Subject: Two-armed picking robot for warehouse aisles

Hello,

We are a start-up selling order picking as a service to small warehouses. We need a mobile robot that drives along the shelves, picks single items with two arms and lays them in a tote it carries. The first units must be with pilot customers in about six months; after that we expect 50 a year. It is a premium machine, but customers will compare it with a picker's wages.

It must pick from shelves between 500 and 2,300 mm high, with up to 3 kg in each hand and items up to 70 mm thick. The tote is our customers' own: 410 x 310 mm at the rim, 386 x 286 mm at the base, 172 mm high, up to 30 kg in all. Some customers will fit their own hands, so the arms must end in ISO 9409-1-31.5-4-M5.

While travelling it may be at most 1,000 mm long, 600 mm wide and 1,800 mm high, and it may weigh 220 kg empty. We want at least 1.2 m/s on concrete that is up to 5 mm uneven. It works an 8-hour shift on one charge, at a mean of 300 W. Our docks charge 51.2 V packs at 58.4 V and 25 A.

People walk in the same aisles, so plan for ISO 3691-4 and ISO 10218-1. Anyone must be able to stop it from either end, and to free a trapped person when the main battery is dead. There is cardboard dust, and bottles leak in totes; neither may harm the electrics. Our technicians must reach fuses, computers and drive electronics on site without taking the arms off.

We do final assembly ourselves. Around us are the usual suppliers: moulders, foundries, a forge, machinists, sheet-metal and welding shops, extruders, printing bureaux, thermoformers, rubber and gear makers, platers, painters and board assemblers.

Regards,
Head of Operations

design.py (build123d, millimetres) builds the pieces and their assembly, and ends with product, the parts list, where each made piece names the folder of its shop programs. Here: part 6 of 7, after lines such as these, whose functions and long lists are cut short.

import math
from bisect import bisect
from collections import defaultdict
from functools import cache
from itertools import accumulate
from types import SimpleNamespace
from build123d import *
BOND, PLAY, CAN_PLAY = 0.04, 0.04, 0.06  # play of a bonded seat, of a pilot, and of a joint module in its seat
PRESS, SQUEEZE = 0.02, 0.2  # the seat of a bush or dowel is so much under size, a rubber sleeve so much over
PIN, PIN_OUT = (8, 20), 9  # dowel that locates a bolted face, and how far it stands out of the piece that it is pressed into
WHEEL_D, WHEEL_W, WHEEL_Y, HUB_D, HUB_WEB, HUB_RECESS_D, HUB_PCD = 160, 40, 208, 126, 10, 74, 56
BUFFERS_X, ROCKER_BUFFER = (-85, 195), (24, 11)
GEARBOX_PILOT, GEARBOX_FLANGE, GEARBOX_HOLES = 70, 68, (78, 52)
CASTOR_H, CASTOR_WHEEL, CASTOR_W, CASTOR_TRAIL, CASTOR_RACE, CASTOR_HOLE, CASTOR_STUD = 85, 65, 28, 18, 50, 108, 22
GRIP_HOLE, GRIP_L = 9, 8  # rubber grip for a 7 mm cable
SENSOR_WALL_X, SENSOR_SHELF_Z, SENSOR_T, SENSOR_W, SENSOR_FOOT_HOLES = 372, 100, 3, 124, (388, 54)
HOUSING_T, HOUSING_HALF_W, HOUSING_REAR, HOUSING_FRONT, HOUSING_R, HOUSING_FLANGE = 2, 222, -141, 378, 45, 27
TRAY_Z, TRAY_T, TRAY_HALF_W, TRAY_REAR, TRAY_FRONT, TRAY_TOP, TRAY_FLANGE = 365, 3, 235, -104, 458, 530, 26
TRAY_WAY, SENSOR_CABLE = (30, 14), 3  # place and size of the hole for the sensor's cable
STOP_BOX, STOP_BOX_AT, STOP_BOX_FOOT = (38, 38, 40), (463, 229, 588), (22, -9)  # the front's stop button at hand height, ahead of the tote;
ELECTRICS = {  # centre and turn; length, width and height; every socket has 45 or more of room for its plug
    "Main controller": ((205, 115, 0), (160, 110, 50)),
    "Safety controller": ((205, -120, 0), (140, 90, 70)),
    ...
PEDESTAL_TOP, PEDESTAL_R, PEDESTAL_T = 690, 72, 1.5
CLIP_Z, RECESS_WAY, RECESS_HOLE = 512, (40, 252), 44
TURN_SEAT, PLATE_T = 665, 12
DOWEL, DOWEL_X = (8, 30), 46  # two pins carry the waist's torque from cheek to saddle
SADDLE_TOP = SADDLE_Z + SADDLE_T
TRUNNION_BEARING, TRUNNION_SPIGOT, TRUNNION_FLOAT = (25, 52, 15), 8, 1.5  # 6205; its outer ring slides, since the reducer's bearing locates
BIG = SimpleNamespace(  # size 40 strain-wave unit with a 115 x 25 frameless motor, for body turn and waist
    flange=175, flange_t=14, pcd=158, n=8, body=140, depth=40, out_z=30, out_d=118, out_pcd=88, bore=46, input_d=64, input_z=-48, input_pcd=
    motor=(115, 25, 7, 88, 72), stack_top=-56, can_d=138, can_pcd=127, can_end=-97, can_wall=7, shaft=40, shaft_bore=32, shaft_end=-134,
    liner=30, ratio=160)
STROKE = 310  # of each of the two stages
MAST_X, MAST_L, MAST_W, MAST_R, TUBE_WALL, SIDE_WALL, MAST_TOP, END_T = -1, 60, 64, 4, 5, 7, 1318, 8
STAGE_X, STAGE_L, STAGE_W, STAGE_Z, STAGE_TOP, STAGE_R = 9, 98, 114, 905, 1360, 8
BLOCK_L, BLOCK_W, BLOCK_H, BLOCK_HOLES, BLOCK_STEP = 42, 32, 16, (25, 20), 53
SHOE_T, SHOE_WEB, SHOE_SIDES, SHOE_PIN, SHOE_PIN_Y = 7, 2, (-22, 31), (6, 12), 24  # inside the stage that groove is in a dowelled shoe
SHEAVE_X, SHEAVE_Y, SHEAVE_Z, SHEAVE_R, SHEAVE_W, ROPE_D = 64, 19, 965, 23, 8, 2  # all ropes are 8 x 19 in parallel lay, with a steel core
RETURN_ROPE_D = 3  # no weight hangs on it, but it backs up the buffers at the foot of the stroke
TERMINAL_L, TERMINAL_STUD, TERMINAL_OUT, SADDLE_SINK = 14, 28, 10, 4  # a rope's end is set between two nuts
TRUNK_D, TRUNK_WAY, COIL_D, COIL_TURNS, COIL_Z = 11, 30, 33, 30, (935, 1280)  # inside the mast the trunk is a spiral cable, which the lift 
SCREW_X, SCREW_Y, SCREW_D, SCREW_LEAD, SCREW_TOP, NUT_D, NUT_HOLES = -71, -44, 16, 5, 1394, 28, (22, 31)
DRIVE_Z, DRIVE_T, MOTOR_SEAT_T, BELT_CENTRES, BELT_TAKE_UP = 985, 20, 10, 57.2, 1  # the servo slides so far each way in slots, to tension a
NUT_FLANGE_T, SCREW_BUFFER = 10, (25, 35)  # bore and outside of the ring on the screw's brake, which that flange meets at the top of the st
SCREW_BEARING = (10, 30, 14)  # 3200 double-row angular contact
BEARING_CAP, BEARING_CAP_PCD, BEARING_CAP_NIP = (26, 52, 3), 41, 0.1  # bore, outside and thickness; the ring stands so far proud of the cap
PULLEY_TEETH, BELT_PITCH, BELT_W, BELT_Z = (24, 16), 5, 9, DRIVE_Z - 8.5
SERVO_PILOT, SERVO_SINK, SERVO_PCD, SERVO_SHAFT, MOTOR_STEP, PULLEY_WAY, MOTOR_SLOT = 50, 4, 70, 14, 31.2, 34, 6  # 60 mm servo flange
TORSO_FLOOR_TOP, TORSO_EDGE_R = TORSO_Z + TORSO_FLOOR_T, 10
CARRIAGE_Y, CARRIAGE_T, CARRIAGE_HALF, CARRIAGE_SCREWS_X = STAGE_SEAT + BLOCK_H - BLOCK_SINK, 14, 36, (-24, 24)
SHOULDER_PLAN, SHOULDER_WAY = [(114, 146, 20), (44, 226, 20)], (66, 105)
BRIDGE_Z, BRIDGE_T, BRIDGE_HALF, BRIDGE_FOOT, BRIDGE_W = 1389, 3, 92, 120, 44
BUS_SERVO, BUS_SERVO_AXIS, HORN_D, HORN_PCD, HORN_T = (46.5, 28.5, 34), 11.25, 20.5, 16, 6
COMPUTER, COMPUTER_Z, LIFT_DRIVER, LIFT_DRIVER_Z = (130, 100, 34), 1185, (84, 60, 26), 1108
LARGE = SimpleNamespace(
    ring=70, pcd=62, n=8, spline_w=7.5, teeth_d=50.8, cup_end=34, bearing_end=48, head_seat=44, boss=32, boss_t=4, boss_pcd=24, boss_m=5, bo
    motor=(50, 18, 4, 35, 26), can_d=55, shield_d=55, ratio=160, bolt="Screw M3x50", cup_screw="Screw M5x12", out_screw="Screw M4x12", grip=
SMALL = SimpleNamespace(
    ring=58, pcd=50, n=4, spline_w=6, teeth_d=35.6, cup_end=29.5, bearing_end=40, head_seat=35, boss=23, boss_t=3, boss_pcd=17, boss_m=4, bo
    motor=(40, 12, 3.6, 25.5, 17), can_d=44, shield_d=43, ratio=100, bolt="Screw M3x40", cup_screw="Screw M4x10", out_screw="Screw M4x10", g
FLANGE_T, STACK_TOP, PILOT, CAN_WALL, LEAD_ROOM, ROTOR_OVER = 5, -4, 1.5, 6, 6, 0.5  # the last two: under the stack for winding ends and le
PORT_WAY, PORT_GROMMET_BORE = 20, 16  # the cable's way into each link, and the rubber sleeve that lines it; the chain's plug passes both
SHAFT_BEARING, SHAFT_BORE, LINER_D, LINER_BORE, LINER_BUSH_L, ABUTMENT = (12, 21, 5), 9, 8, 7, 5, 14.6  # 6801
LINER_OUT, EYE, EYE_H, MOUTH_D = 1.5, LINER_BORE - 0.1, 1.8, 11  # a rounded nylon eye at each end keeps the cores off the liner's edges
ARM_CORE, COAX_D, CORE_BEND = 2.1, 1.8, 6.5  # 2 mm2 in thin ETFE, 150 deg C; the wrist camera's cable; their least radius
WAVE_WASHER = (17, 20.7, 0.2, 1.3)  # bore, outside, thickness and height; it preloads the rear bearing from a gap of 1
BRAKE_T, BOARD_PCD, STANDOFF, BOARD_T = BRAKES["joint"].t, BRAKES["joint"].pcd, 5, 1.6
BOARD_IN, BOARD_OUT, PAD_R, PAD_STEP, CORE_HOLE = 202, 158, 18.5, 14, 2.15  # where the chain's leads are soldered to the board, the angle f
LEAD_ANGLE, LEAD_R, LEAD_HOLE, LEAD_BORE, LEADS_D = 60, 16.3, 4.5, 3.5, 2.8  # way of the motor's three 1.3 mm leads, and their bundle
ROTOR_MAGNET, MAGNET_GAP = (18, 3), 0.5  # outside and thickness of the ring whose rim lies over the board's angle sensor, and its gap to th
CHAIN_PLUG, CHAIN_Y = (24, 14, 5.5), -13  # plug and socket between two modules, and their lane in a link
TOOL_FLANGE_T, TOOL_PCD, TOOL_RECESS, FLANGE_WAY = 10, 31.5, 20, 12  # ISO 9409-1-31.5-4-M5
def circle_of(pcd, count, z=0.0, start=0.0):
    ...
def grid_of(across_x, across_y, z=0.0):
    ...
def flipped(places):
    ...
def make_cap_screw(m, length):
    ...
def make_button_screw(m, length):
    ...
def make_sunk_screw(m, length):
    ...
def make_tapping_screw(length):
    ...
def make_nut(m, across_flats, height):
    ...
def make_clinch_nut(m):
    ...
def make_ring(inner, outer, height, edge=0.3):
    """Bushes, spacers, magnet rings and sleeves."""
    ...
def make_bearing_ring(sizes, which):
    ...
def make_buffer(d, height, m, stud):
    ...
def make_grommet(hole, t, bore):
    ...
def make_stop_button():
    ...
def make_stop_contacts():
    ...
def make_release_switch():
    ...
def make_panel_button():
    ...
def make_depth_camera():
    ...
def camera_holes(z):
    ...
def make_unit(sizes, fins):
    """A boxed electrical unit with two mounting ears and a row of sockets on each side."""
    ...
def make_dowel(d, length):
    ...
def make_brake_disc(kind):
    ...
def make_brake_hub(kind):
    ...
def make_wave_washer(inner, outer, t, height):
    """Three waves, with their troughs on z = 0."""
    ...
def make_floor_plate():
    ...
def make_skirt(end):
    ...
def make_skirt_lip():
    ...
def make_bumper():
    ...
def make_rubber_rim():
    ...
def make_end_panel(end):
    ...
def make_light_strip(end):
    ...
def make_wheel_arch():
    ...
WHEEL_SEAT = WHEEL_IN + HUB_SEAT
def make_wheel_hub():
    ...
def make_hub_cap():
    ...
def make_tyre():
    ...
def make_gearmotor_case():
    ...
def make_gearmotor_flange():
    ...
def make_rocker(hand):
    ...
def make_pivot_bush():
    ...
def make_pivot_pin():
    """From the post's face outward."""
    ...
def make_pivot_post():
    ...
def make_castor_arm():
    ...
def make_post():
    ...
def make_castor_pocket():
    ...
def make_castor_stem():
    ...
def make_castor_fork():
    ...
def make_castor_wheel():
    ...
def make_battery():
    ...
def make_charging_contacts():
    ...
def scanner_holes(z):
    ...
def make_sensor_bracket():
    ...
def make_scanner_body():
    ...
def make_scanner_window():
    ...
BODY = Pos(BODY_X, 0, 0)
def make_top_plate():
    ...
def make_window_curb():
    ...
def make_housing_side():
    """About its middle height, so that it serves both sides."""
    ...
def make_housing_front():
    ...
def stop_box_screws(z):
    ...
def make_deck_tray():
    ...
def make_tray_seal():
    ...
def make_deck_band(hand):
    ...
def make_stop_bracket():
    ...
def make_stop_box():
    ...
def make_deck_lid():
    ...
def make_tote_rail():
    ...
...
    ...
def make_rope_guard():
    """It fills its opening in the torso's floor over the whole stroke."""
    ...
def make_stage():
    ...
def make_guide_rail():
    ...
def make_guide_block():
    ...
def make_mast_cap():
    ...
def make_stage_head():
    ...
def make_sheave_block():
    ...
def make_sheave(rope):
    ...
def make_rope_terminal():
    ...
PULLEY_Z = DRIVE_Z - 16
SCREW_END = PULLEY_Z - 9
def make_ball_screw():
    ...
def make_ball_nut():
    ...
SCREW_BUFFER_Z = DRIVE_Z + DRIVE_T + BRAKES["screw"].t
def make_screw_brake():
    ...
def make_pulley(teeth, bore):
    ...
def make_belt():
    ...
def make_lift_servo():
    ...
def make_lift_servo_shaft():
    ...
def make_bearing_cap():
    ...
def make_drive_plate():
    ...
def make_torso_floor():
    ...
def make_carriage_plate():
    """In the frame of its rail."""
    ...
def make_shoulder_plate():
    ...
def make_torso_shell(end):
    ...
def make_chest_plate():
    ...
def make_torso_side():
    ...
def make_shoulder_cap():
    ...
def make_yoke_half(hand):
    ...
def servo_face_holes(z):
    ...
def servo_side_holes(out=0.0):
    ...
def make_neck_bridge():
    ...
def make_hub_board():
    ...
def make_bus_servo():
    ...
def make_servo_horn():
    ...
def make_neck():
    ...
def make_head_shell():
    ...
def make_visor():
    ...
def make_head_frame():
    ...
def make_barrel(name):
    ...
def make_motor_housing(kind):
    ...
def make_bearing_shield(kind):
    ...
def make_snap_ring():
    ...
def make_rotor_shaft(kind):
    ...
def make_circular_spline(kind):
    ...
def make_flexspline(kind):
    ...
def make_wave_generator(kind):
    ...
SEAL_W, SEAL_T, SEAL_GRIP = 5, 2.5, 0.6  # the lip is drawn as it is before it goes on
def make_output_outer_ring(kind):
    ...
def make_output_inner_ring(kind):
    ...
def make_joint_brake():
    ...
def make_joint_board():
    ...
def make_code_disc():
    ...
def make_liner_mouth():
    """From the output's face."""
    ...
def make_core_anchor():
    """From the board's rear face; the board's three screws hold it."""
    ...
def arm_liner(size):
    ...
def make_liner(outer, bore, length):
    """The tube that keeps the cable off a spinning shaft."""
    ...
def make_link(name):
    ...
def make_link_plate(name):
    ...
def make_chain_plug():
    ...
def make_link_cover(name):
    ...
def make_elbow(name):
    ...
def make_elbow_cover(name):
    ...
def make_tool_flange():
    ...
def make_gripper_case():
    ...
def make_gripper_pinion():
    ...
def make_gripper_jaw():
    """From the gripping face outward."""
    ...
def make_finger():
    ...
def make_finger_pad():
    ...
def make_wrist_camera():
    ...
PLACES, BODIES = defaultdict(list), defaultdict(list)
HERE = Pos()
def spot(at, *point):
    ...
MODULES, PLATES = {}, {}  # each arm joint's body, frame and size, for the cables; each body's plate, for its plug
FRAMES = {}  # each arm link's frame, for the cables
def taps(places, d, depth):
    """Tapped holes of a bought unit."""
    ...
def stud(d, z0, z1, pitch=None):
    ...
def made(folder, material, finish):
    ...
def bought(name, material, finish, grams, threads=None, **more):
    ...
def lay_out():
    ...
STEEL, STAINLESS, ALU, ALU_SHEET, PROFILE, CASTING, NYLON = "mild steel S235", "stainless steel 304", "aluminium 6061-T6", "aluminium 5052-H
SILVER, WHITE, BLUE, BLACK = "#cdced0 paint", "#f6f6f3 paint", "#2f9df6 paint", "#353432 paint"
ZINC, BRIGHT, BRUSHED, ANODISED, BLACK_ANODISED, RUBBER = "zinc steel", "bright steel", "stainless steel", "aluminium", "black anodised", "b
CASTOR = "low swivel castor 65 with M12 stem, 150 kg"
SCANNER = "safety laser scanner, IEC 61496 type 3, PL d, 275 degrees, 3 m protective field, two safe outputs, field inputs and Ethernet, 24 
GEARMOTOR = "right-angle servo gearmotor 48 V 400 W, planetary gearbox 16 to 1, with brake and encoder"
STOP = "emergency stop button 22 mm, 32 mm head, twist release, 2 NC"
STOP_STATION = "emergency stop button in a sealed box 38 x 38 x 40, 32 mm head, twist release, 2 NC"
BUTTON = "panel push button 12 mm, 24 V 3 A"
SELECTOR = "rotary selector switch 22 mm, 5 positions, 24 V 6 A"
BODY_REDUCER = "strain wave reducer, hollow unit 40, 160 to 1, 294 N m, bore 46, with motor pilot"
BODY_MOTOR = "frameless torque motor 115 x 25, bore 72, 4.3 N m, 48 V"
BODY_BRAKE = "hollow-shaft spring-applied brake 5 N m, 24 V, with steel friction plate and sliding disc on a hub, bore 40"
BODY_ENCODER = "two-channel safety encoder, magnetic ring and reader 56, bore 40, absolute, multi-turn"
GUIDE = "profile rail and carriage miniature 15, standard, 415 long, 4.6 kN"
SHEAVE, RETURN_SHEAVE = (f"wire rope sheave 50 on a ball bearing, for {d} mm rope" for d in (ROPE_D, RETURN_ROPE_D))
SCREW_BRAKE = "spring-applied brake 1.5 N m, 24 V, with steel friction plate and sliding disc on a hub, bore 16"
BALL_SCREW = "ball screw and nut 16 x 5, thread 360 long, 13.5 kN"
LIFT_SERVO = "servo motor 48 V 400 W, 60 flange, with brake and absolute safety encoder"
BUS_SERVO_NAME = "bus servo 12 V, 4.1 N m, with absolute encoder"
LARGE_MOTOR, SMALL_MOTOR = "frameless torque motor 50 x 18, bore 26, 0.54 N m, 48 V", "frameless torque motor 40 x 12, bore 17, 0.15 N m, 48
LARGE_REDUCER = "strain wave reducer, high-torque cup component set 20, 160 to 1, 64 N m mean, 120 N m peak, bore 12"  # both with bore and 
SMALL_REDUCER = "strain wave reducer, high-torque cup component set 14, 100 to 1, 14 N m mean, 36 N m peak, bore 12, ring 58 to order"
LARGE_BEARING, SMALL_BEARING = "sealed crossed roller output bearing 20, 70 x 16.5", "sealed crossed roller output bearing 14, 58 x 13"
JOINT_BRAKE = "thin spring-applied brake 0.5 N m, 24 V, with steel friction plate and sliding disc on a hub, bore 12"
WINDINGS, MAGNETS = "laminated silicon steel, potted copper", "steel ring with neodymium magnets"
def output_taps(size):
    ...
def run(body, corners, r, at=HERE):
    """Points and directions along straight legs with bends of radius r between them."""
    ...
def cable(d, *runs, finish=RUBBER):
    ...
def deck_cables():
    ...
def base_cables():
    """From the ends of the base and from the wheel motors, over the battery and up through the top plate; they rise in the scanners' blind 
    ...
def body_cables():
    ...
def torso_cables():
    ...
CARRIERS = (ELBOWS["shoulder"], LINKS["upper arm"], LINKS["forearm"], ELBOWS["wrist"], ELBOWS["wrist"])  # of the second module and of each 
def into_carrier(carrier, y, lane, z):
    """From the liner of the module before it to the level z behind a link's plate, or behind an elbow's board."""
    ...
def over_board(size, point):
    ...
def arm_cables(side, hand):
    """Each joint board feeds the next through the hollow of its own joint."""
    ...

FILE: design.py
def camera_cable(names, hand):
    """One coaxial cable from the vision computer to the gripper's camera port; its 3.5 mm plug passes the liners."""
    front, y, z, x = MAST_X + COMPUTER[1] / 2 - 3, -CARRIAGE_Y - CARRIAGE_T - COMPUTER[2] / 2, COMPUTER_Z - 32 + 4 * hand, SHOULDER_WAY[0] + 11 - 2 * hand
    _, at, size = MODULES[names[0]]
    bore = lambda size: spot(Rot(0, 0, BOARD_OUT), -2, 0, size.board)
    top = BODY.inverse() * at
    over = spot(top, *over_board(size, bore(size)))
    across = [(96, -50, over[2]), (96, 110, over[2])] if hand > 0 else []
    runs = [run("lift", [(front, y, z), (x, y, z), (x, y, over[2]), *across, over, spot(top, *bore(size))], CORE_BEND, BODY)]
    for name, carrier, after in zip(names, CARRIERS, names[1:]):
        size, link = MODULES[after][2], hasattr(carrier, "posts")
        seat_at = Pos(carrier.length, 0, carrier.stub) if link else HERE
        over = spot(seat_at, *over_board(size, bore(size)))
        way = [*into_carrier(carrier, 0, -CHAIN_Y, over[2]), (carrier.length - 30, -CHAIN_Y, over[2])] if link else into_carrier(carrier, 0, 0, over[2])
        runs.append(run(name, [*way, over, spot(seat_at, *bore(size))], CORE_BEND, FRAMES[name]))
    return cable(COAX_D, *runs, run(names[-1], [(2, 0, -TOOL_FLANGE_T), (2, 0, 9)], 0, FRAMES[names[-1]]))


def lay_cables():
    return [*deck_cables(), *base_cables(), *body_cables(), *torso_cables(), *arm_cables("right", -1), *arm_cables("left", 1)]


def both_arms(yaw=0, shoulder=0, elbow=0, pitch=0, wrist=0, roll=0, finger=0):
    angles = {"yaw": yaw, "shoulder": shoulder, "elbow": -elbow, "wrist pitch": pitch, "wrist yaw": wrist, "wrist roll": roll}
    return {f"{side} {axis}": -hand * angle for side, hand in (("right", -1), ("left", 1)) for axis, angle in angles.items()} | {"right finger": finger, "left finger": finger}


SHOW = [
    {"move": {"lift": 68}, "seconds": 0.7},
    {"move": both_arms(wrist=90), "seconds": 0.6},
    {"move": {"lift": 190, "roll": -300, "pan": 50, **both_arms(yaw=90, roll=-90)}, "seconds": 1.4},
    {"move": {"lift": STROKE, "turn": 180, "pan": 0, "tilt": -20, **both_arms(90, 85, 45, -130, 0, -90, 16)}, "seconds": 3},
    {"move": both_arms(90, 85, 45, -130, 0, -90, -14), "seconds": 0.7},
    {"move": {"lift": 150, "turn": 0, "tilt": 20, **both_arms(80, 30, 70, -130, 0, -90, -14)}, "seconds": 3},
    {"move": {"lift": 50, "waist": 35, "tilt": 25, **both_arms(73, 42, 68, -165, 0, -165, -14)}, "seconds": 1.3},
    {"move": both_arms(73, 42, 68, -165, 0, -165, 16), "seconds": 0.7},
]


if __name__ == "__main__":
    lay_out()
    assembly = Compound(children=[
        *[at * make_floor_plate() for at in PLACES["Floor plate"]],  # Floor plate
        *[at * make_castor_pocket() for at in PLACES["Castor pocket"]],  # Castor pocket
        *[at * make_castor_stem() for at in PLACES["Castor stem"]],  # Castor stem
        *[at * make_castor_fork() for at in PLACES["Castor fork"]],  # Castor fork
        *[at * make_castor_wheel() for at in PLACES["Castor wheel"]],  # Castor wheel
        *[at * make_sensor_bracket() for at in PLACES["Sensor bracket"]],  # Sensor bracket
        *[at * make_depth_camera() for at in PLACES["Depth camera"]],  # Depth camera
        *[at * make_scanner_body() for at in PLACES["Scanner"]],  # Scanner
        *[at * make_scanner_window() for at in PLACES["Scanner window"]],  # Scanner window
        *[at * make_battery() for at in PLACES["Battery"]],  # Battery
        *[at * make_charging_contacts() for at in PLACES["Charging contacts"]],  # Charging contacts
        *[at * make_post() for at in PLACES["Post"]],  # Post
        *[at * make_pivot_post() for at in PLACES["Pivot post"]],  # Pivot post
        *[at * make_pivot_pin() for at in PLACES["Pivot pin"]],  # Pivot pin
        *[at * make_pivot_bush() for at in PLACES["Pivot bush"]],  # Pivot bush
        *[at * make_rocker(1) for at in PLACES["Rocker left"]],  # Rocker left
        *[at * make_rocker(-1) for at in PLACES["Rocker right"]],  # Rocker right
        *[at * make_buffer(*ROCKER_BUFFER, 6, 8) for at in PLACES["Rocker buffer"]],  # Rocker buffer
        *[at * make_castor_arm() for at in PLACES["Castor arm"]],  # Castor arm
        *[at * make_gearmotor_case() for at in PLACES["Gearmotor"]],  # Gearmotor
        *[at * make_gearmotor_flange() for at in PLACES["Gearmotor flange"]],  # Gearmotor flange
        *[at * make_wheel_hub() for at in PLACES["Wheel hub"]],  # Wheel hub
        *[at * make_hub_cap() for at in PLACES["Hub cap"]],  # Hub cap
        *[at * make_tyre() for at in PLACES["Tyre"]],  # Tyre
        *[at * make_skirt("front") for at in PLACES["Skirt front"]],  # Skirt front
        *[at * make_end_panel("front") for at in PLACES["Panel front"]],  # Panel front
        *[at * make_light_strip("front") for at in PLACES["Light strip front"]],  # Light strip front
        *[at * make_skirt("rear") for at in PLACES["Skirt rear"]],  # Skirt rear
        *[at * make_end_panel("rear") for at in PLACES["Panel rear"]],  # Panel rear
        *[at * make_light_strip("rear") for at in PLACES["Light strip rear"]],  # Light strip rear
        *[at * make_skirt_lip() for at in PLACES["Skirt lip"]],  # Skirt lip
        *[at * make_bumper() for at in PLACES["Bumper"]],  # Bumper
        *[at * make_rubber_rim() for at in PLACES["Rubber rim"]],  # Rubber rim
        *[at * make_stop_button() for at in PLACES["Stop button"]],  # Stop button
        *[at * make_stop_contacts() for at in PLACES["Stop contacts"]],  # Stop contacts
        *[at * make_panel_button() for at in PLACES["Panel button"]],  # Panel button
        *[at * make_nut(12, 14, 2) for at in PLACES["Button nut"]],  # Button nut
        *[at * make_wheel_arch() for at in PLACES["Wheel arch"]],  # Wheel arch
        *[at * make_top_plate() for at in PLACES["Top plate"]],  # Top plate
        *[at * make_window_curb() for at in PLACES["Window curb"]],  # Window curb
        *[at * make_housing_side() for at in PLACES["Housing side"]],  # Housing side
        *[at * make_housing_front() for at in PLACES["Housing front"]],  # Housing front
        *[at * make_unit(ELECTRICS["Main controller"][1], 9) for at in PLACES["Main controller"]],  # Main controller
        *[at * make_unit(ELECTRICS["Safety controller"][1], 0) for at in PLACES["Safety controller"]],  # Safety controller
        *[at * make_unit(ELECTRICS["Wheel driver"][1], 7) for at in PLACES["Wheel driver"]],  # Wheel driver
        *[at * make_unit(ELECTRICS["Body driver"][1], 7) for at in PLACES["Body driver"]],  # Body driver
        *[at * make_unit(ELECTRICS["Converter"][1], 6) for at in PLACES["Converter"]],  # Converter
        *[at * make_unit(ELECTRICS["Contactor"][1], 0) for at in PLACES["Contactor"]],  # Contactor
        *[at * make_unit(ELECTRICS["Fuse holder"][1], 0) for at in PLACES["Fuse holder"]],  # Fuse holder
        *[at * make_unit(ELECTRICS["Release battery"][1], 0) for at in PLACES["Release battery"]],  # Release battery
        *[at * make_release_switch() for at in PLACES["Release switch"]],  # Release switch
        *[at * make_stop_contacts() for at in PLACES["Release contacts"]],  # Release contacts
        *[at * make_deck_tray() for at in PLACES["Deck tray"]],  # Deck tray
        *[at * make_grommet(TRAY_WAY[1], TRAY_T, SENSOR_CABLE) for at in PLACES["Tray grommet"]],  # Tray grommet
        *[at * make_grommet(TRAY_WAY[1], HOUSING_T, SENSOR_CABLE) for at in PLACES["Stop grommet"]],  # Stop grommet
        *[at * make_tray_seal() for at in PLACES["Tray seal"]],  # Tray seal
        *[at * make_tote_rail() for at in PLACES["Tote rail"]],  # Tote rail
        *[at * make_tote_guide() for at in PLACES["Tote guide"]],  # Tote guide
        *[at * make_unit((30, 20, 50), 0) for at in PLACES["Tote sensor"]],  # Tote sensor
        *[at * make_deck_band(1) for at in PLACES["Deck band left"]],  # Deck band left
        *[at * make_deck_band(-1) for at in PLACES["Deck band right"]],  # Deck band right
        *[at * make_stop_bracket() for at in PLACES["Stop bracket"]],  # Stop bracket
        *[at * make_stop_box() for at in PLACES["Stop box"]],  # Stop box
        *[at * make_stop_button() for at in PLACES["Stop box button"]],  # Stop box button
        *[at * make_deck_lid() for at in PLACES["Deck lid"]],  # Deck lid
        *[at * make_tote() for at in PLACES["Tote"]],  # Tote
        *[at * make_pedestal_column() for at in PLACES["Pedestal column"]],  # Pedestal column
        *[at * make_recess_panel() for at in PLACES["Recess panel"]],  # Recess panel
        *[at * make_grommet(RECESS_HOLE, PEDESTAL_T, RECESS_HOLE - 6) for at in PLACES["Recess grommet"]],  # Recess grommet
        *[at * make_pedestal_plate() for at in PLACES["Pedestal plate"]],  # Pedestal plate
        *[at * make_pedestal_cover("rear") for at in PLACES["Pedestal cover rear"]],  # Pedestal cover rear
        *[at * make_pedestal_cover("front") for at in PLACES["Pedestal cover front"]],  # Pedestal cover front
        *[at * make_cable_clip() for at in PLACES["Cable clip"]],  # Cable clip
        *[at * make_big_reducer_housing() for at in PLACES["Body reducer housing"]],  # Body reducer housing
        *[at * make_big_reducer_output() for at in PLACES["Body reducer output"]],  # Body reducer output
        *[at * make_big_reducer_input() for at in PLACES["Body reducer input"]],  # Body reducer input
        *[at * make_rotor_hub() for at in PLACES["Rotor hub"]],  # Rotor hub
        *[at * make_rotor(BIG.motor, 2) for at in PLACES["Body rotor"]],  # Body rotor
        *[at * make_big_motor_housing() for at in PLACES["Body motor housing"]],  # Body motor housing
        *[at * make_ring(6.2, BIG_LEAD_HOLE + SQUEEZE, BIG.can_wall) for at in PLACES["Body lead sleeve"]],  # Body lead sleeve
        *[at * make_stator(BIG.motor) for at in PLACES["Body stator"]],  # Body stator
        *[at * make_big_brake() for at in PLACES["Body brake"]],  # Body brake
        *[at * make_brake_disc("body") for at in PLACES["Body brake disc"]],  # Body brake disc
        *[at * make_brake_hub("body") for at in PLACES["Body brake hub"]],  # Body brake hub
        *[at * make_ring(BIG.shaft, 56, 7) for at in PLACES["Body encoder ring"]],  # Body encoder ring
        *[at * make_encoder_reader() for at in PLACES["Body encoder reader"]],  # Body encoder reader
        *[at * make_turret_plate() for at in PLACES["Turret plate"]],  # Turret plate
        *[at * make_liner(BIG.liner, BIG.liner - 2, PLATE_T + BIG.out_z - BIG.shaft_end + 2) for at in PLACES["Turn liner"]],  # Turn liner
        *[at * make_drive_upright() for at in PLACES["Drive upright"]],  # Drive upright
        *[at * make_bearing_upright() for at in PLACES["Bearing upright"]],  # Bearing upright
        *[at * make_bearing_ring(TRUNNION_BEARING, "outer") for at in PLACES["Trunnion bearing outer ring"]],  # Trunnion bearing outer ring
        *[at * make_bearing_ring(TRUNNION_BEARING, "inner") for at in PLACES["Trunnion bearing inner ring"]],  # Trunnion bearing inner ring
        *[at * make_bearing_ring(SHAFT_BEARING, "outer") for at in PLACES["Rotor bearing outer ring"]],  # Rotor bearing outer ring
        *[at * make_bearing_ring(SHAFT_BEARING, "inner") for at in PLACES["Rotor bearing inner ring"]],  # Rotor bearing inner ring
        *[at * make_bearing_ring(SCREW_BEARING, "outer") for at in PLACES["Screw bearing outer ring"]],  # Screw bearing outer ring
        *[at * make_bearing_ring(SCREW_BEARING, "inner") for at in PLACES["Screw bearing inner ring"]],  # Screw bearing inner ring
        *[at * make_waist_cover("rear") for at in PLACES["Waist cover rear"]],  # Waist cover rear
        *[at * make_waist_cover("front") for at in PLACES["Waist cover front"]],  # Waist cover front
        *[at * make_cheek(True) for at in PLACES["Drive cheek"]],  # Drive cheek
        *[at * make_cheek(False) for at in PLACES["Bearing cheek"]],  # Bearing cheek
        *[at * make_trunnion() for at in PLACES["Trunnion"]],  # Trunnion
        *[at * make_turret_cover("rear") for at in PLACES["Turret cover rear"]],  # Turret cover rear
        *[at * make_turret_cover("front") for at in PLACES["Turret cover front"]],  # Turret cover front
        *[at * make_saddle() for at in PLACES["Saddle"]],  # Saddle

        *[at * make_dowel(*DOWEL) for at in PLACES["Saddle dowel"]],  # Saddle dowel
        *[at * make_mast() for at in PLACES["Mast"]],  # Mast
        *[at * make_ring(4, 14, STAGE_Z - SADDLE_TOP) for at in PLACES["Stage pad"]],  # Stage pad
        *[at * make_guide_rail() for at in PLACES["Guide rail"]],  # Guide rail
        *[at * make_guide_block() for at in PLACES["Guide block"]],  # Guide block
        *[at * make_guide_shoe() for at in PLACES["Guide shoe"]],  # Guide shoe
        *[at * make_guide_shim() for at in PLACES["Guide shim"]],  # Guide shim
        *[at * make_mast_cap() for at in PLACES["Mast cap"]],  # Mast cap
        *[at * make_ring(GRIP_HOLE - 2, GRIP_HOLE + SQUEEZE, GRIP_L) for at in PLACES["Cable grip"]],  # Cable grip
        *[at * make_ring(TRUNK_D, TRUNK_WAY + SQUEEZE, GRIP_L) for at in PLACES["Trunk grip"]],  # Trunk grip
        *[at * make_rope_terminal() for at in PLACES["Rope terminal"]],  # Rope terminal
        *[at * make_rope_terminal() for at in PLACES["Return terminal"]],  # Return terminal
        *[at * make_stage() for at in PLACES["Stage"]],  # Stage
        *[at * make_sheave_block() for at in PLACES["Sheave block"]],  # Sheave block
        *[at * make_ring(5.1, 10, SHEAVE_W + 1) for at in PLACES["Sheave hub"]],  # Sheave hub
        *[at * make_sheave(ROPE_D) for at in PLACES["Sheave"]],  # Sheave
        *[at * make_ring(5.1, 10, SHEAVE_W + 1) for at in PLACES["Return sheave hub"]],  # Return sheave hub
        *[at * make_sheave(RETURN_ROPE_D) for at in PLACES["Return sheave"]],  # Return sheave
        *[at * make_rope_guard() for at in PLACES["Rope guard"]],  # Rope guard
        *[at * make_torso_floor() for at in PLACES["Torso floor"]],  # Torso floor
        *[at * make_ring(5.3, 10, DRIVE_Z - TORSO_FLOOR_TOP) for at in PLACES["Drive spacer"]],  # Drive spacer
        *[at * make_drive_plate() for at in PLACES["Drive plate"]],  # Drive plate
        *[at * make_bearing_cap() for at in PLACES["Bearing cap"]],  # Bearing cap
        *[at * make_ball_screw() for at in PLACES["Ball screw"]],  # Ball screw
        *[at * make_ball_nut() for at in PLACES["Ball nut"]],  # Ball nut
        *[at * make_screw_brake() for at in PLACES["Screw brake"]],  # Screw brake
        *[at * make_brake_disc("screw") for at in PLACES["Screw brake disc"]],  # Screw brake disc
        *[at * make_brake_hub("screw") for at in PLACES["Screw brake hub"]],  # Screw brake hub
        *[at * make_ring(*SCREW_BUFFER, STAGE_TOP - NUT_FLANGE_T - STROKE - SCREW_BUFFER_Z) for at in PLACES["Screw buffer"]],  # Screw buffer
        *[at * make_lift_servo() for at in PLACES["Lift servo"]],  # Lift servo
        *[at * make_lift_servo_shaft() for at in PLACES["Lift servo shaft"]],  # Lift servo shaft
        *[at * make_pulley(PULLEY_TEETH[0], SCREW_BEARING[0]) for at in PLACES["Screw pulley"]],  # Screw pulley
        *[at * make_ring(SCREW_BEARING[0] + 0.1, 15, BEARING_CAP[2]) for at in PLACES["Pulley spacer"]],  # Pulley spacer
        *[at * make_pulley(PULLEY_TEETH[1], SERVO_SHAFT + BOND) for at in PLACES["Motor pulley"]],  # Motor pulley
        *[at * make_belt() for at in PLACES["Belt"]],  # Belt
        *[at * make_carriage_plate() for at in PLACES["Carriage plate"]],  # Carriage plate
        *[at * make_shoulder_plate() for at in PLACES["Shoulder plate"]],  # Shoulder plate
        *[at * make_stage_head() for at in PLACES["Stage head"]],  # Stage head
        *[at * make_unit(COMPUTER, 9) for at in PLACES["Vision computer"]],  # Vision computer
        *[at * make_unit(LIFT_DRIVER, 5) for at in PLACES["Lift driver"]],  # Lift driver
        *[at * make_ring(3.2, 6, STANDOFF) for at in PLACES["Board standoff"]],  # Board standoff
        *[at * make_hub_board() for at in PLACES["Hub board"]],  # Hub board
        *[at * make_torso_side() for at in PLACES["Torso side"]],  # Torso side
        *[at * make_torso_shell("rear") for at in PLACES["Torso shell rear"]],  # Torso shell rear
        *[at * make_torso_shell("front") for at in PLACES["Torso shell front"]],  # Torso shell front
        *[at * make_chest_plate() for at in PLACES["Chest plate"]],  # Chest plate
        *[at * make_yoke_half(1) for at in PLACES["Yoke right half"]],  # Yoke right half
        *[at * make_yoke_half(-1) for at in PLACES["Yoke left half"]],  # Yoke left half
        *[at * make_neck_bridge() for at in PLACES["Neck bridge"]],  # Neck bridge
        *[at * make_buffer(15, BRIDGE_Z - STAGE_TOP - END_T, 4, 5) for at in PLACES["Lift buffer"]],  # Lift buffer
        *[at * make_bus_servo() for at in PLACES["Bus servo"]],  # Bus servo
        *[at * make_servo_horn() for at in PLACES["Servo horn"]],  # Servo horn
        *[at * make_shoulder_cap() for at in PLACES["Shoulder cap"]],  # Shoulder cap
        *[at * make_neck() for at in PLACES["Neck"]],  # Neck
        *[at * make_head_frame() for at in PLACES["Head frame"]],  # Head frame
        *[at * make_head_shell() for at in PLACES["Head shell"]],  # Head shell
        *[at * make_visor() for at in PLACES["Visor"]],  # Visor
        *[at * make_barrel("Arm base") for at in PLACES["Arm base"]],  # Arm base
        *[at * make_barrel("Shoulder barrel") for at in PLACES["Shoulder barrel"]],  # Shoulder barrel
        *[at * make_barrel("Elbow barrel") for at in PLACES["Elbow barrel"]],  # Elbow barrel
        *[at * make_barrel("Wrist barrel") for at in PLACES["Wrist barrel"]],  # Wrist barrel
        *[at * make_motor_housing("large") for at in PLACES["Large motor housing"]],  # Large motor housing
        *[at * make_stator(LARGE.motor) for at in PLACES["Large stator"]],  # Large stator
        *[at * make_rotor(LARGE.motor, ROTOR_OVER) for at in PLACES["Large rotor"]],  # Large rotor
        *[at * make_rotor_shaft("large") for at in PLACES["Large rotor shaft"]],  # Large rotor shaft
        *[at * make_bearing_shield("large") for at in PLACES["Large bearing shield"]],  # Large bearing shield
        *[at * make_wave_generator("large") for at in PLACES["Large wave generator"]],  # Large wave generator
        *[at * make_circular_spline("large") for at in PLACES["Large circular spline"]],  # Large circular spline
        *[at * make_flexspline("large") for at in PLACES["Large flexspline"]],  # Large flexspline
        *[at * make_output_outer_ring("large") for at in PLACES["Large output outer ring"]],  # Large output outer ring
        *[at * make_output_inner_ring("large") for at in PLACES["Large output inner ring"]],  # Large output inner ring
        *[at * make_ring(LARGE.inner - SEAL_GRIP, LARGE.inner + SEAL_W, SEAL_T) for at in PLACES["Large output seal"]],  # Large output seal
        *[at * arm_liner(LARGE) for at in PLACES["Large liner"]],  # Large liner
        *[at * make_motor_housing("small") for at in PLACES["Small motor housing"]],  # Small motor housing
        *[at * make_stator(SMALL.motor) for at in PLACES["Small stator"]],  # Small stator
        *[at * make_rotor(SMALL.motor, ROTOR_OVER) for at in PLACES["Small rotor"]],  # Small rotor
        *[at * make_rotor_shaft("small") for at in PLACES["Small rotor shaft"]],  # Small rotor shaft
        *[at * make_bearing_shield("small") for at in PLACES["Small bearing shield"]],  # Small bearing shield
        *[at * make_wave_generator("small") for at in PLACES["Small wave generator"]],  # Small wave generator
        *[at * make_circular_spline("small") for at in PLACES["Small circular spline"]],  # Small circular spline
        *[at * make_flexspline("small") for at in PLACES["Small flexspline"]],  # Small flexspline
        *[at * make_output_outer_ring("small") for at in PLACES["Small output outer ring"]],  # Small output outer ring
        *[at * make_output_inner_ring("small") for at in PLACES["Small output inner ring"]],  # Small output inner ring
        *[at * make_ring(SMALL.inner - SEAL_GRIP, SMALL.inner + SEAL_W, SEAL_T) for at in PLACES["Small output seal"]],  # Small output seal
        *[at * arm_liner(SMALL) for at in PLACES["Small liner"]],  # Small liner
        *[at * make_ring(LEAD_BORE, LEAD_HOLE + SQUEEZE, CAN_WALL, 0) for at in PLACES["Lead sleeve"]],  # Lead sleeve
        *[at * make_wave_washer(*WAVE_WASHER) for at in PLACES["Wave washer"]],  # Wave washer
        *[at * make_snap_ring() for at in PLACES["Snap ring"]],  # Snap ring
        *[at * make_ring(LINER_D + 0.06, SHAFT_BORE + PRESS, LINER_BUSH_L, 0) for at in PLACES["Liner bush"]],  # Liner bush
        *[at * make_joint_brake() for at in PLACES["Joint brake"]],  # Joint brake
        *[at * make_brake_disc("joint") for at in PLACES["Joint brake disc"]],  # Joint brake disc
        *[at * make_brake_hub("joint") for at in PLACES["Joint brake hub"]],  # Joint brake hub
        *[at * make_ring(SHAFT_BEARING[0] + BOND, *ROTOR_MAGNET) for at in PLACES["Rotor magnet"]],  # Rotor magnet
        *[at * make_code_disc() for at in PLACES["Output magnet"]],  # Output magnet
        *[at * make_joint_board() for at in PLACES["Joint board"]],  # Joint board
        *[at * make_core_anchor() for at in PLACES["Core anchor"]],  # Core anchor
        *[at * make_liner_mouth() for at in PLACES["Liner mouth"]],  # Liner mouth
        *[at * make_chain_plug() for at in PLACES["Chain plug"]],  # Chain plug
        *[at * make_elbow("shoulder") for at in PLACES["Shoulder housing"]],  # Shoulder housing
        *[at * make_elbow_cover("shoulder") for at in PLACES["Shoulder cover"]],  # Shoulder cover
        *[at * make_elbow("wrist") for at in PLACES["Wrist housing"]],  # Wrist housing
        *[at * make_elbow_cover("wrist") for at in PLACES["Wrist cover"]],  # Wrist cover
        *[at * make_link("upper arm") for at in PLACES["Upper arm"]],  # Upper arm
        *[at * make_link_plate("upper arm") for at in PLACES["Upper arm plate"]],  # Upper arm plate
        *[at * make_link_cover("upper arm") for at in PLACES["Upper arm cover"]],  # Upper arm cover
        *[at * make_link("forearm") for at in PLACES["Forearm"]],  # Forearm
        *[at * make_link_plate("forearm") for at in PLACES["Forearm plate"]],  # Forearm plate
        *[at * make_link_cover("forearm") for at in PLACES["Forearm cover"]],  # Forearm cover
        *[at * make_ring(PORT_GROMMET_BORE, PORT_WAY + SQUEEZE, LARGE.grip) for at in PLACES["Large port grommet"]],  # Large port grommet
        *[at * make_ring(PORT_GROMMET_BORE, PORT_WAY + SQUEEZE, SMALL.grip) for at in PLACES["Small port grommet"]],  # Small port grommet
        *[at * make_tool_flange() for at in PLACES["Tool flange"]],  # Tool flange
        *[at * make_ring(EYE, FLANGE_WAY + SQUEEZE, TOOL_FLANGE_T - PILOT - LINER_OUT - 3) for at in PLACES["Flange grommet"]],  # Flange grommet
        *[at * make_dowel(5, 10) for at in PLACES["Flange dowel"]],  # Flange dowel
        *[at * make_gripper_case() for at in PLACES["Gripper"]],  # Gripper
        *[at * make_gripper_pinion() for at in PLACES["Gripper pinion"]],  # Gripper pinion
        *[at * make_gripper_jaw() for at in PLACES["Gripper jaw"]],  # Gripper jaw
        *[at * make_wrist_camera() for at in PLACES["Wrist camera"]],  # Wrist camera
        *[at * make_finger() for at in PLACES["Finger"]],  # Finger
        *[at * make_finger_pad() for at in PLACES["Finger pad"]],  # Finger pad
        *[at * make_dowel(*SHOE_PIN) for at in PLACES["Dowel 6x12"]],  # Dowel 6x12
        *[at * make_dowel(*PIN) for at in PLACES["Dowel 8x20"]],  # Dowel 8x20
        *[at * make_nut(12, 18, 10.8) for at in PLACES["Nut M12"]],  # Nut M12
        *[at * make_nut(6, 10, 5.2) for at in PLACES["Nut M6"]],  # Nut M6
        *[at * make_nut(5, 8, 4.7) for at in PLACES["Nut M5"]],  # Nut M5
        *[at * make_nut(10, 16, 8) for at in PLACES["Lock nut"]],  # Lock nut
        *[at * make_clinch_nut(4) for at in PLACES["Clinch nut M4"]],  # Clinch nut M4
        *[at * make_clinch_nut(6) for at in PLACES["Clinch nut M6"]],  # Clinch nut M6
        *[at * make_button_screw(4, 6) for at in PLACES["Black screw M4x6"]],  # Black screw M4x6
        *[at * make_button_screw(3, 8) for at in PLACES["Button screw M3x8"]],  # Button screw M3x8
        *[at * make_button_screw(4, 8) for at in PLACES["Button screw M4x8"]],  # Button screw M4x8
        *[at * make_button_screw(4, 10) for at in PLACES["Button screw M4x10"]],  # Button screw M4x10
        *[at * make_button_screw(4, 16) for at in PLACES["Button screw M4x16"]],  # Button screw M4x16
        *[at * make_button_screw(4, 25) for at in PLACES["Button screw M4x25"]],  # Button screw M4x25
        *[at * make_button_screw(5, 10) for at in PLACES["Button screw M5x10"]],  # Button screw M5x10
        *[at * make_button_screw(5, 12) for at in PLACES["Button screw M5x12"]],  # Button screw M5x12
        *[at * make_button_screw(5, 16) for at in PLACES["Button screw M5x16"]],  # Button screw M5x16
        *[at * make_button_screw(5, 20) for at in PLACES["Button screw M5x20"]],  # Button screw M5x20
        *[at * make_button_screw(5, 25) for at in PLACES["Button screw M5x25"]],  # Button screw M5x25
        *[at * make_button_screw(5, 50) for at in PLACES["Button screw M5x50"]],  # Button screw M5x50
        *[at * make_button_screw(6, 10) for at in PLACES["Button screw M6x10"]],  # Button screw M6x10
        *[at * make_button_screw(6, 12) for at in PLACES["Button screw M6x12"]],  # Button screw M6x12
        *[at * make_button_screw(8, 25) for at in PLACES["Button screw M8x25"]],  # Button screw M8x25
        *[at * make_cap_screw(2.5, 6) for at in PLACES["Screw M2.5x6"]],  # Screw M2.5x6
        *[at * make_cap_screw(2.5, 8) for at in PLACES["Screw M2.5x8"]],  # Screw M2.5x8
        *[at * make_cap_screw(2.5, 10) for at in PLACES["Screw M2.5x10"]],  # Screw M2.5x10
        *[at * make_cap_screw(3, 8) for at in PLACES["Screw M3x8"]],  # Screw M3x8
        *[at * make_cap_screw(3, 10) for at in PLACES["Screw M3x10"]],  # Screw M3x10
        *[at * make_cap_screw(3, 12) for at in PLACES["Screw M3x12"]],  # Screw M3x12
        *[at * make_cap_screw(3, 16) for at in PLACES["Screw M3x16"]],  # Screw M3x16
        *[at * make_cap_screw(3, 25) for at in PLACES["Screw M3x25"]],  # Screw M3x25
        *[at * make_cap_screw(3, 40) for at in PLACES["Screw M3x40"]],  # Screw M3x40
        *[at * make_cap_screw(3, 50) for at in PLACES["Screw M3x50"]],  # Screw M3x50
        *[at * make_cap_screw(4, 8) for at in PLACES["Screw M4x8"]],  # Screw M4x8
        *[at * make_cap_screw(4, 10) for at in PLACES["Screw M4x10"]],  # Screw M4x10
        *[at * make_cap_screw(4, 12) for at in PLACES["Screw M4x12"]],  # Screw M4x12
        *[at * make_cap_screw(4, 20) for at in PLACES["Screw M4x20"]],  # Screw M4x20
        *[at * make_cap_screw(4, 30) for at in PLACES["Screw M4x30"]],  # Screw M4x30
        *[at * make_cap_screw(4, 40) for at in PLACES["Screw M4x40"]],  # Screw M4x40
        *[at * make_cap_screw(5, 12) for at in PLACES["Screw M5x12"]],  # Screw M5x12
        *[at * make_cap_screw(5, 16) for at in PLACES["Screw M5x16"]],  # Screw M5x16
        *[at * make_cap_screw(5, 25) for at in PLACES["Screw M5x25"]],  # Screw M5x25
        *[at * make_cap_screw(5, 35) for at in PLACES["Screw M5x35"]],  # Screw M5x35
        *[at * make_cap_screw(5, 65) for at in PLACES["Screw M5x65"]],  # Screw M5x65
        *[at * make_cap_screw(6, 12) for at in PLACES["Screw M6x12"]],  # Screw M6x12
        *[at * make_cap_screw(6, 16) for at in PLACES["Screw M6x16"]],  # Screw M6x16
        *[at * make_cap_screw(6, 20) for at in PLACES["Screw M6x20"]],  # Screw M6x20
        *[at * make_cap_screw(6, 25) for at in PLACES["Screw M6x25"]],  # Screw M6x25
        *[at * make_cap_screw(6, 30) for at in PLACES["Screw M6x30"]],  # Screw M6x30
        *[at * make_cap_screw(8, 25) for at in PLACES["Screw M8x25"]],  # Screw M8x25
        *[at * make_sunk_screw(4, 12) for at in PLACES["Sunk screw M4x12"]],  # Sunk screw M4x12
        *[at * make_sunk_screw(3, 6) for at in PLACES["Sunk screw M3x6"]],  # Sunk screw M3x6
        *[at * make_sunk_screw(4, 20) for at in PLACES["Sunk screw M4x20"]],  # Sunk screw M4x20
        *[at * make_sunk_screw(8, 30) for at in PLACES["Sunk screw M8x30"]],  # Sunk screw M8x30
        *[at * make_sunk_screw(8, 35) for at in PLACES["Sunk screw M8x35"]],  # Sunk screw M8x35
        *[at * make_tapping_screw(9.5) for at in PLACES["Tapping screw 2.9x9.5"]],  # Tapping screw 2.9x9.5
        *[at * make_tapping_screw(13) for at in PLACES["Tapping screw 2.9x13"]],  # Tapping screw 2.9x13
        *[at * make_tapping_screw(19) for at in PLACES["Tapping screw 2.9x19"]],  # Tapping screw 2.9x19
    ])

    product = {
        "name": "Dual-arm picking mobile robot",
        "yearly": 50,
        "pieces": {
            "Floor plate": made("floor_plate", STEEL, BLACK),
            "Castor pocket": made("castor_pocket", STEEL, ZINC),
            "Castor stem": bought(CASTOR, "steel", ZINC, 155, stud(12, CASTOR_H + CASTOR_STUD, CASTOR_H + 1)),
            "Castor fork": bought(CASTOR, "steel", ZINC, 170),
            "Castor wheel": bought(CASTOR, "polyurethane on steel", "#3a3a3a plastic", 270),
            "Sensor bracket": made("sensor_bracket", STEEL, BLACK),
            "Depth camera": bought("stereo depth camera 90 x 25, USB 3, 5 V 3 W", "aluminium", "dark grey paint", 72, taps(flipped(camera_holes(0)), 3, 6)),
            "Scanner": bought(SCANNER, "aluminium", "dark grey paint", 520, taps(flipped(scanner_holes(SENSOR_SHELF_Z)), 3, 8)),
            "Scanner window": bought(SCANNER, "PC", "#7a0c18 plastic", 40),
            "Battery": bought("lithium iron phosphate battery pack 51.2 V 52 Ah, 100 A, with management board, protection, thermistors, on-off input and a fused, switched charging port", "steel case", BLACK, 20500),
            "Charging contacts": bought("charging contact block 58.4 V 25 A, two copper pads", "PA6", "black plastic", 130),
            "Post": made("post", ALU, BLACK_ANODISED),
            "Pivot post": made("pivot_post", ALU, BLACK_ANODISED),
            "Pivot pin": made("pivot_pin", "alloy steel 42CrMo4", "blackened steel"),
            "Pivot bush": bought("flanged plain bush 25 x 28 x 16.5, PTFE-lined", "steel", "grey steel", 19),
            "Rocker left": made("rocker_left", ALU, BLACK_ANODISED),
            "Rocker right": made("rocker_right", ALU, BLACK_ANODISED),
            "Rocker buffer": bought("rubber buffer 24 x 11 with M6 stud", "rubber NR", RUBBER, 14, stud(6, 0, -8)),
            "Castor arm": made("castor_arm", STEEL, ZINC),
            "Gearmotor": bought(GEARMOTOR, "aluminium and steel", BLACK, 3300, taps(grid_of(*GEARBOX_HOLES), 5, 12)),
            "Gearmotor flange": bought(GEARMOTOR, "alloy steel", BRIGHT, 900, taps(circle_of(HUB_PCD, 6, WHEEL_SEAT), 5, 12)),
            "Wheel hub": made("wheel_hub", ALU, ANODISED),
            "Hub cap": made("hub_cap", ALU, ANODISED),
            "Tyre": bought("bond-on polyurethane tyre 160 x 38, bore 126", "polyurethane", "#333333 plastic", 420),
            "Skirt front": made("skirt_front", ALU_SHEET, SILVER),
            "Panel front": made("panel_front", ALU_SHEET, BLACK),
            "Light strip front": bought("flexible LED light strip 62 x 16, 24 V 1 W", "silicone", "#ffffff plastic", 12),
            "Skirt rear": made("skirt_rear", ALU_SHEET, SILVER),
            "Panel rear": made("panel_rear", ALU_SHEET, BLACK),
            "Light strip rear": bought("flexible LED light strip 66 x 16, 24 V 1 W", "silicone", "#ffffff plastic", 12),
            "Skirt lip": made("skirt_lip", PROFILE, SILVER),
            "Bumper": made("bumper", PROFILE, SILVER),
            "Rubber rim": bought("self-adhesive rubber strip 6 x 7", "rubber EPDM", RUBBER, 45),
            "Stop button": bought(STOP, "PA6", "#e01818 plastic", 20, stud(22, -1, -14)),
            "Stop contacts": bought(STOP, "PA6", "black plastic", 25, taps([HERE], 22, 13.5)),
            "Panel button": bought(BUTTON, "stainless steel", "dark grey paint", 10, stud(12, -1, -14, 0.75)),
            "Button nut": bought(BUTTON, "brass", BRIGHT, 1, [{**stud(12, 0, 2, 0.75)[0], "male": False}]),
            "Wheel arch": made("wheel_arch", NYLON, SILVER),
            "Top plate": made("top_plate", ALU, "#a4a6a8 paint"),
            "Window curb": made("window_curb", NYLON, "black plastic"),
            "Housing side": made("housing_side", STEEL, BLACK),
            "Housing front": made("housing_front", STEEL, BLACK),
            "Main controller": bought("navigation controller 24 V 40 W, with inertial sensor, radio, CAN, two USB 3 and four 100BASE-TX Ethernet ports", "aluminium", ANODISED, 900),
            "Safety controller": bought("two-channel safety controller 24 V 5 W, with scanner inputs, safe position and speed monitor, safety protocol over Ethernet, and tilt sensor", "PA6", BLACK, 450),
            "Wheel driver": bought("two-axis servo driver 48 V, 2 x 30 A peak, with economised brake outputs, brake release input, safe torque off and safe speed", "aluminium", ANODISED, 650),
            "Body driver": bought("two-axis servo driver 48 V, 2 x 50 A peak, with economised brake outputs, brake release inputs, dynamic braking, braking resistor, safe torque off, safe speed and safe position", "aluminium", ANODISED, 750),
            "Converter": bought("DC converter 48 V to 24 V 240 W", "aluminium", ANODISED, 450),
            "Contactor": bought("twin safety contactor 48 V 100 A, 24 V coils, with mirror contacts, auxiliary poles for the brakes, signal and diode terminals, and outlets fused at 20, 20 and 50 A", "PA6", BLACK, 620),
            "Fuse holder": bought("fuse holder 58 V, with a 100 A and a 7.5 A fuse", "PA6", BLACK, 60),
            "Release battery": bought("buffer battery 24 V 1.5 Ah, with charger, protection and a 5 A outlet", "PA6", BLACK, 330),
            "Release switch": bought(SELECTOR, "PA6", "black plastic", 18, stud(22, -1, -14)),
            "Release contacts": bought(SELECTOR, "PA6", "black plastic", 25, taps([HERE], 22, 13.5)),
            "Deck tray": made("deck_tray", STEEL, SILVER),
            "Tray grommet": bought("sealing rubber grommet for a 14 hole and a 3 mm cable", "rubber EPDM", RUBBER, 1),
            "Stop grommet": bought("sealing rubber grommet for a 14 hole in 2 mm sheet and a 3 mm cable", "rubber EPDM", RUBBER, 1),
            "Tray seal": bought("self-adhesive sponge rubber strip 10 x 12", "rubber EPDM", RUBBER, 20),
            "Tote rail": made("tote_rail", "acetal (POM)", "black plastic"),
            "Tote guide": made("tote_guide", "acetal (POM)", "black plastic"),
            "Tote sensor": bought("photoelectric sensor 24 V", "ABS", "black plastic", 25),
            "Deck band left": made("deck_band_left", STAINLESS, BRUSHED),
            "Deck band right": made("deck_band_right", STAINLESS, BRUSHED),
            "Stop bracket": made("stop_bracket", ALU_SHEET, BLACK),
            "Stop box": bought(STOP_STATION, "PA6", "#e8c020 plastic", 70, taps([Pos(0, 0, STOP_BOX[2])], 22, 15) + taps(flipped(stop_box_screws(0)), 4, 8)),
            "Stop box button": bought(STOP_STATION, "PA6", "#e01818 plastic", 20, stud(22, -1, -14)),
            "Deck lid": made("deck_lid", ALU_SHEET, SILVER),
            "Tote": bought("stacking tote 410 x 310 x 172", "PP", "#1f3fe0 plastic", 1050, prop=True),
            "Pedestal column": made("pedestal_column", STEEL, ZINC),
            "Recess panel": made("recess_panel", ALU_SHEET, SILVER),
            "Recess grommet": bought("rubber grommet for a 44 hole", "rubber EPDM", RUBBER, 5),
            "Pedestal plate": made("pedestal_plate", ALU, ANODISED),
            "Pedestal cover rear": made("pedestal_cover_rear", ALU_SHEET, SILVER),
            "Pedestal cover front": made("pedestal_cover_front", ALU_SHEET, SILVER),
            "Cable clip": bought("nylon cable clip 11", "PA6", "black plastic", 2),
            "Body reducer housing": bought(BODY_REDUCER, "alloy steel", "grey steel", 5236, taps(flipped(circle_of(BIG.can_pcd, 4, -BIG.depth)), 5, 11)),
            "Body reducer output": bought(BODY_REDUCER, "bearing steel", BRIGHT, 1540, taps(output_screws(BIG.out_z), 6, 13)),
            "Body reducer input": bought(BODY_REDUCER, "alloy steel", BRIGHT, 660, taps(flipped(circle_of(BIG.input_pcd, 4, BIG.input_z)), 4, 8)),
            "Rotor hub": made("rotor_hub", ALU, ANODISED),
            "Body rotor": bought(BODY_MOTOR, MAGNETS, "nickel", 390),
            "Body motor housing": made("body_motor_housing", ALU, BLACK_ANODISED),
            "Body lead sleeve": bought("silicone grommet sleeve for an 8.5 hole", "silicone rubber", RUBBER, 0.3),
            "Body stator": bought(BODY_MOTOR, WINDINGS, "copper", 950),
            "Body brake": bought(BODY_BRAKE, "steel", "blackened steel", 980, taps(flipped(reader_screws(BIG_BRAKE_END)), 3, 8)),
            "Body brake disc": bought(BODY_BRAKE, "steel with friction lining", "grey steel", 65),
            "Body brake hub": bought(BODY_BRAKE, "steel", BRIGHT, 93),
            "Body encoder ring": bought(BODY_ENCODER, "steel", "blackened steel", 60),
            "Body encoder reader": bought(BODY_ENCODER, "PA6", "black plastic", 15),
            "Turret plate": made("turret_plate", ALU, BLACK_ANODISED),
            "Turn liner": made("turn_liner", PROFILE, ANODISED),
            "Drive upright": made("drive_upright", ALU, BLACK_ANODISED),
            "Bearing upright": made("bearing_upright", ALU, BLACK_ANODISED),
            "Trunnion bearing outer ring": {"bought": "BEARING 6205"},
            "Trunnion bearing inner ring": {"bought": "BEARING 6205"},
            "Rotor bearing outer ring": {"bought": "BEARING 6801"},
            "Rotor bearing inner ring": {"bought": "BEARING 6801"},
            "Screw bearing outer ring": bought("double-row angular contact ball bearing 3200, 10 x 30 x 14", "bearing steel", BRIGHT, 36),
            "Screw bearing inner ring": bought("double-row angular contact ball bearing 3200, 10 x 30 x 14", "bearing steel", BRIGHT, 15),
            "Waist cover rear": made("waist_cover_rear", NYLON, BLACK),
            "Waist cover front": made("waist_cover_front", NYLON, BLACK),
            "Drive cheek": made("drive_cheek", ALU, BLACK_ANODISED),
            "Bearing cheek": made("bearing_cheek", ALU, BLACK_ANODISED),
            "Trunnion": made("trunnion", "alloy steel 42CrMo4", "blackened steel"),
            "Turret cover rear": made("turret_cover_rear", NYLON, SILVER),
            "Turret cover front": made("turret_cover_front", NYLON, SILVER),
            "Saddle": made("saddle", ALU, BLACK_ANODISED),
            "Saddle dowel": {"bought": "ISO2338 8x30"},
            "Mast": made("mast", PROFILE, BLACK_ANODISED),
            "Stage pad": bought("rubber pad 14 x 4", "rubber NR", RUBBER, 1),
            "Guide rail": bought(GUIDE, "bearing steel", BRIGHT, 440),
            "Guide block": bought(GUIDE, "bearing steel", BRIGHT, 59, taps(grid_of(*BLOCK_HOLES[::-1], BLOCK_H), 3, 4.5)),
            "Guide shoe": made("guide_shoe", ALU, ANODISED),
            "Guide shim": made("guide_shim", STAINLESS, BRUSHED),
            "Mast cap": made("mast_cap", ALU, ANODISED),
            "Cable grip": bought("rubber grommet sleeve and cable grip 7 x 9 x 8", "rubber EPDM", RUBBER, 0.3),
            "Trunk grip": bought("slit rubber grommet sleeve and cable grip 11 x 30 x 8", "rubber EPDM", RUBBER, 6),
            "Rope terminal": bought(f"swaged stud terminal M5 for {ROPE_D} mm wire rope", "stainless steel", BRIGHT, 9, stud(5, TERMINAL_STUD, 1)),
            "Return terminal": bought(f"swaged stud terminal M5 for {RETURN_ROPE_D} mm wire rope", "stainless steel", BRIGHT, 9, stud(5, TERMINAL_STUD, 1)),
            "Stage": made("stage", PROFILE, BLACK_ANODISED),
            "Sheave block": made("sheave_block", ALU, BLACK_ANODISED),
            "Sheave hub": bought(SHEAVE, "bearing steel", BRIGHT, 4),
            "Sheave": bought(SHEAVE, "steel", "blackened steel", 80),
            "Return sheave hub": bought(RETURN_SHEAVE, "bearing steel", BRIGHT, 4),
            "Return sheave": bought(RETURN_SHEAVE, "steel", "blackened steel", 80),
            "Rope guard": made("rope_guard", NYLON, "black plastic"),
            "Torso floor": made("torso_floor", ALU, SILVER),
            "Drive spacer": bought("aluminium spacer 5.3 x 10 x 28", "aluminium", ANODISED, 4),
            "Drive plate": made("drive_plate", ALU, ANODISED),
            "Bearing cap": made("bearing_cap", STEEL, ZINC),
            "Ball screw": bought(BALL_SCREW, "bearing steel", BRIGHT, 560, stud(10, SCREW_END, PULLEY_Z + 1, 1)),
            "Ball nut": bought(BALL_SCREW, "bearing steel", BRIGHT, 190, taps(grid_of(*NUT_HOLES, STAGE_TOP), 5, NUT_FLANGE_T)),
            "Screw brake": bought(SCREW_BRAKE, "steel", "blackened steel", 240),
            "Screw brake disc": bought(SCREW_BRAKE, "steel with friction lining", "grey steel", 10),
            "Screw brake hub": bought(SCREW_BRAKE, "steel", BRIGHT, 22),
            "Screw buffer": bought("polyurethane buffer ring 35 x 25 x 13, 92 Shore A", "polyurethane", RUBBER, 7),
            "Lift servo": bought(LIFT_SERVO, "aluminium and steel", BLACK, 1625, taps(flipped(circle_of(SERVO_PCD, 4, 0, 45)), 5, 10)),
            "Lift servo shaft": bought(LIFT_SERVO, "steel", BRIGHT, 75),
            "Screw pulley": bought("timing pulley HTD 5M, 24 teeth, D bore 10", "aluminium", ANODISED, 40),
            "Pulley spacer": bought("ground steel spacer ring 10 x 15 x 3", "steel", BRIGHT, 2),
            "Motor pulley": bought("timing pulley HTD 5M, 16 teeth, flanged, D bore 14", "steel", BRIGHT, 38),
            "Belt": bought("timing belt HTD 215-5M-9", "rubber CR", RUBBER, 8),
            "Carriage plate": made("carriage_plate", ALU, ANODISED),
            "Shoulder plate": made("shoulder_plate", ALU, ANODISED),
            "Stage head": made("stage_head", ALU, ANODISED),
            "Vision computer": bought("fanless vision computer 24 V 40 W, with 100BASE-TX Ethernet, USB 3, two terminated CAN FD ports and two GMSL2 ports", "aluminium", BLACK_ANODISED, 620),

            "Lift driver": bought("servo driver 48 V 30 A peak, with two economised brake outputs, brake release input, dynamic braking, braking resistor, CAN terminator, safe torque off and safe position", "aluminium", ANODISED, 200),
            "Board standoff": bought("aluminium spacer 3.2 x 6 x 5", "aluminium", ANODISED, 0.3),
            "Hub board": made("hub_board", "FR4", "green"),
            "Torso side": made("torso_side", ALU_SHEET, SILVER),
            "Torso shell rear": made("torso_shell_rear", ALU_SHEET, SILVER),
            "Torso shell front": made("torso_shell_front", ALU_SHEET, SILVER),
            "Chest plate": made("chest_plate", ALU_SHEET, SILVER),
            "Yoke right half": made("yoke_right_half", NYLON, SILVER),
            "Yoke left half": made("yoke_left_half", NYLON, SILVER),
            "Neck bridge": made("neck_bridge", ALU_SHEET, ANODISED),
            "Lift buffer": bought("rubber buffer 15 x 21 with M4 stud", "rubber NR", RUBBER, 6, stud(4, 0, -5)),
            "Bus servo": bought(BUS_SERVO_NAME, "aluminium", "black plastic", 74, taps(servo_face_holes(0) + servo_side_holes(), 2.5, 4)),
            "Servo horn": bought(BUS_SERVO_NAME, "aluminium", ANODISED, 8, taps(circle_of(HORN_PCD, 4, HORN_T, 45), 2.5, 5)),
            "Shoulder cap": made("shoulder_cap", "ABS", SILVER),
            "Neck": made("neck", NYLON, "#8d9094 paint"),
            "Head frame": made("head_frame", NYLON, "black plastic"),
            "Head shell": made("head_shell", NYLON, WHITE),
            "Visor": made("visor", NYLON, "#262626 paint"),
            "Arm base": made("arm_base", ALU, SILVER),
            "Shoulder barrel": made("shoulder_barrel", ALU, WHITE),
            "Elbow barrel": made("elbow_barrel", ALU, WHITE),
            "Wrist barrel": made("wrist_barrel", ALU, WHITE),
            "Large motor housing": made("large_motor_housing", ALU, ANODISED),
            "Large stator": bought(LARGE_MOTOR, WINDINGS, "copper", 136),
            "Large rotor": bought(LARGE_MOTOR, MAGNETS, "nickel", 53),
            "Large rotor shaft": made("large_rotor_shaft", "stainless steel 303", BRIGHT),
            "Large bearing shield": made("large_bearing_shield", ALU, ANODISED),
            "Large wave generator": bought(LARGE_REDUCER, "bearing steel", BRIGHT, 84),
            "Large circular spline": bought(LARGE_REDUCER, "cast iron", "grey steel", 130),
            "Large flexspline": bought(LARGE_REDUCER, "alloy steel", BRIGHT, 56),
            "Large output outer ring": bought(LARGE_BEARING, "bearing steel", BRIGHT, 190),
            "Large output inner ring": bought(LARGE_BEARING, "bearing steel", BRIGHT, 200, output_taps(LARGE)),
            "Large output seal": bought(LARGE_BEARING, "rubber NBR", RUBBER, 1),
            "Large liner": made("large_liner", STAINLESS, BRIGHT),
            "Small motor housing": made("small_motor_housing", ALU, ANODISED),
            "Small stator": bought(SMALL_MOTOR, WINDINGS, "copper", 78),
            "Small rotor": bought(SMALL_MOTOR, MAGNETS, "nickel", 24),
            "Small rotor shaft": made("small_rotor_shaft", "stainless steel 303", BRIGHT),
            "Small bearing shield": made("small_bearing_shield", ALU, ANODISED),
            "Small wave generator": bought(SMALL_REDUCER, "bearing steel", BRIGHT, 27),
            "Small circular spline": bought(SMALL_REDUCER, "cast iron", "grey steel", 70),
            "Small flexspline": bought(SMALL_REDUCER, "alloy steel", BRIGHT, 18),
            "Small output outer ring": bought(SMALL_BEARING, "bearing steel", BRIGHT, 110),
            "Small output inner ring": bought(SMALL_BEARING, "bearing steel", BRIGHT, 95, output_taps(SMALL)),
            "Small output seal": bought(SMALL_BEARING, "rubber NBR", RUBBER, 1),
            "Small liner": made("small_liner", STAINLESS, BRIGHT),
            "Lead sleeve": bought("silicone grommet sleeve for a 4.5 hole", "silicone rubber", RUBBER, 0.1),
            "Wave washer": bought("wave spring washer 17 x 20.7 x 0.2, for a 21 bearing bore", "spring steel", "blackened steel", 0.2, flexible=True),
            "Snap ring": bought("snap ring without lugs for a 21 bore, 1 x 1.75", "spring steel", "blackened steel", 0.8),
            "Liner bush": bought("dry-running polymer bush 8 x 9 x 5", "acetal (POM)", "#d8c060 plastic", 0.1),
            "Joint brake": bought(JOINT_BRAKE, "steel", "blackened steel", 62),
            "Joint brake disc": bought(JOINT_BRAKE, "steel with friction lining", "grey steel", 3),
            "Joint brake hub": bought(JOINT_BRAKE, "steel", BRIGHT, 4),
            "Rotor magnet": bought("encoder ring magnet 18 x 12 x 3, diametral, N42SH", "sintered neodymium", "nickel", 3.2),
            "Output magnet": bought("nonius encoder magnet disc 29, 32 and 31 pole pairs, bore 8", "ferrite on steel", "blackened steel", 5),
            "Joint board": made("joint_board", "FR4", "green"),
            "Core anchor": made("core_anchor", NYLON, "black plastic"),
            "Liner mouth": made("liner_mouth", NYLON, "black plastic"),
            "Chain plug": bought("keyed in-line plug and socket, 2 power contacts 40 A and 2 signal contacts", "PA6", "#e8c020 plastic", 4),
            "Shoulder housing": made("shoulder_housing", CASTING, WHITE),
            "Shoulder cover": made("shoulder_cover", NYLON, BLUE),
            "Wrist housing": made("wrist_housing", CASTING, WHITE),
            "Wrist cover": made("wrist_cover", NYLON, BLUE),
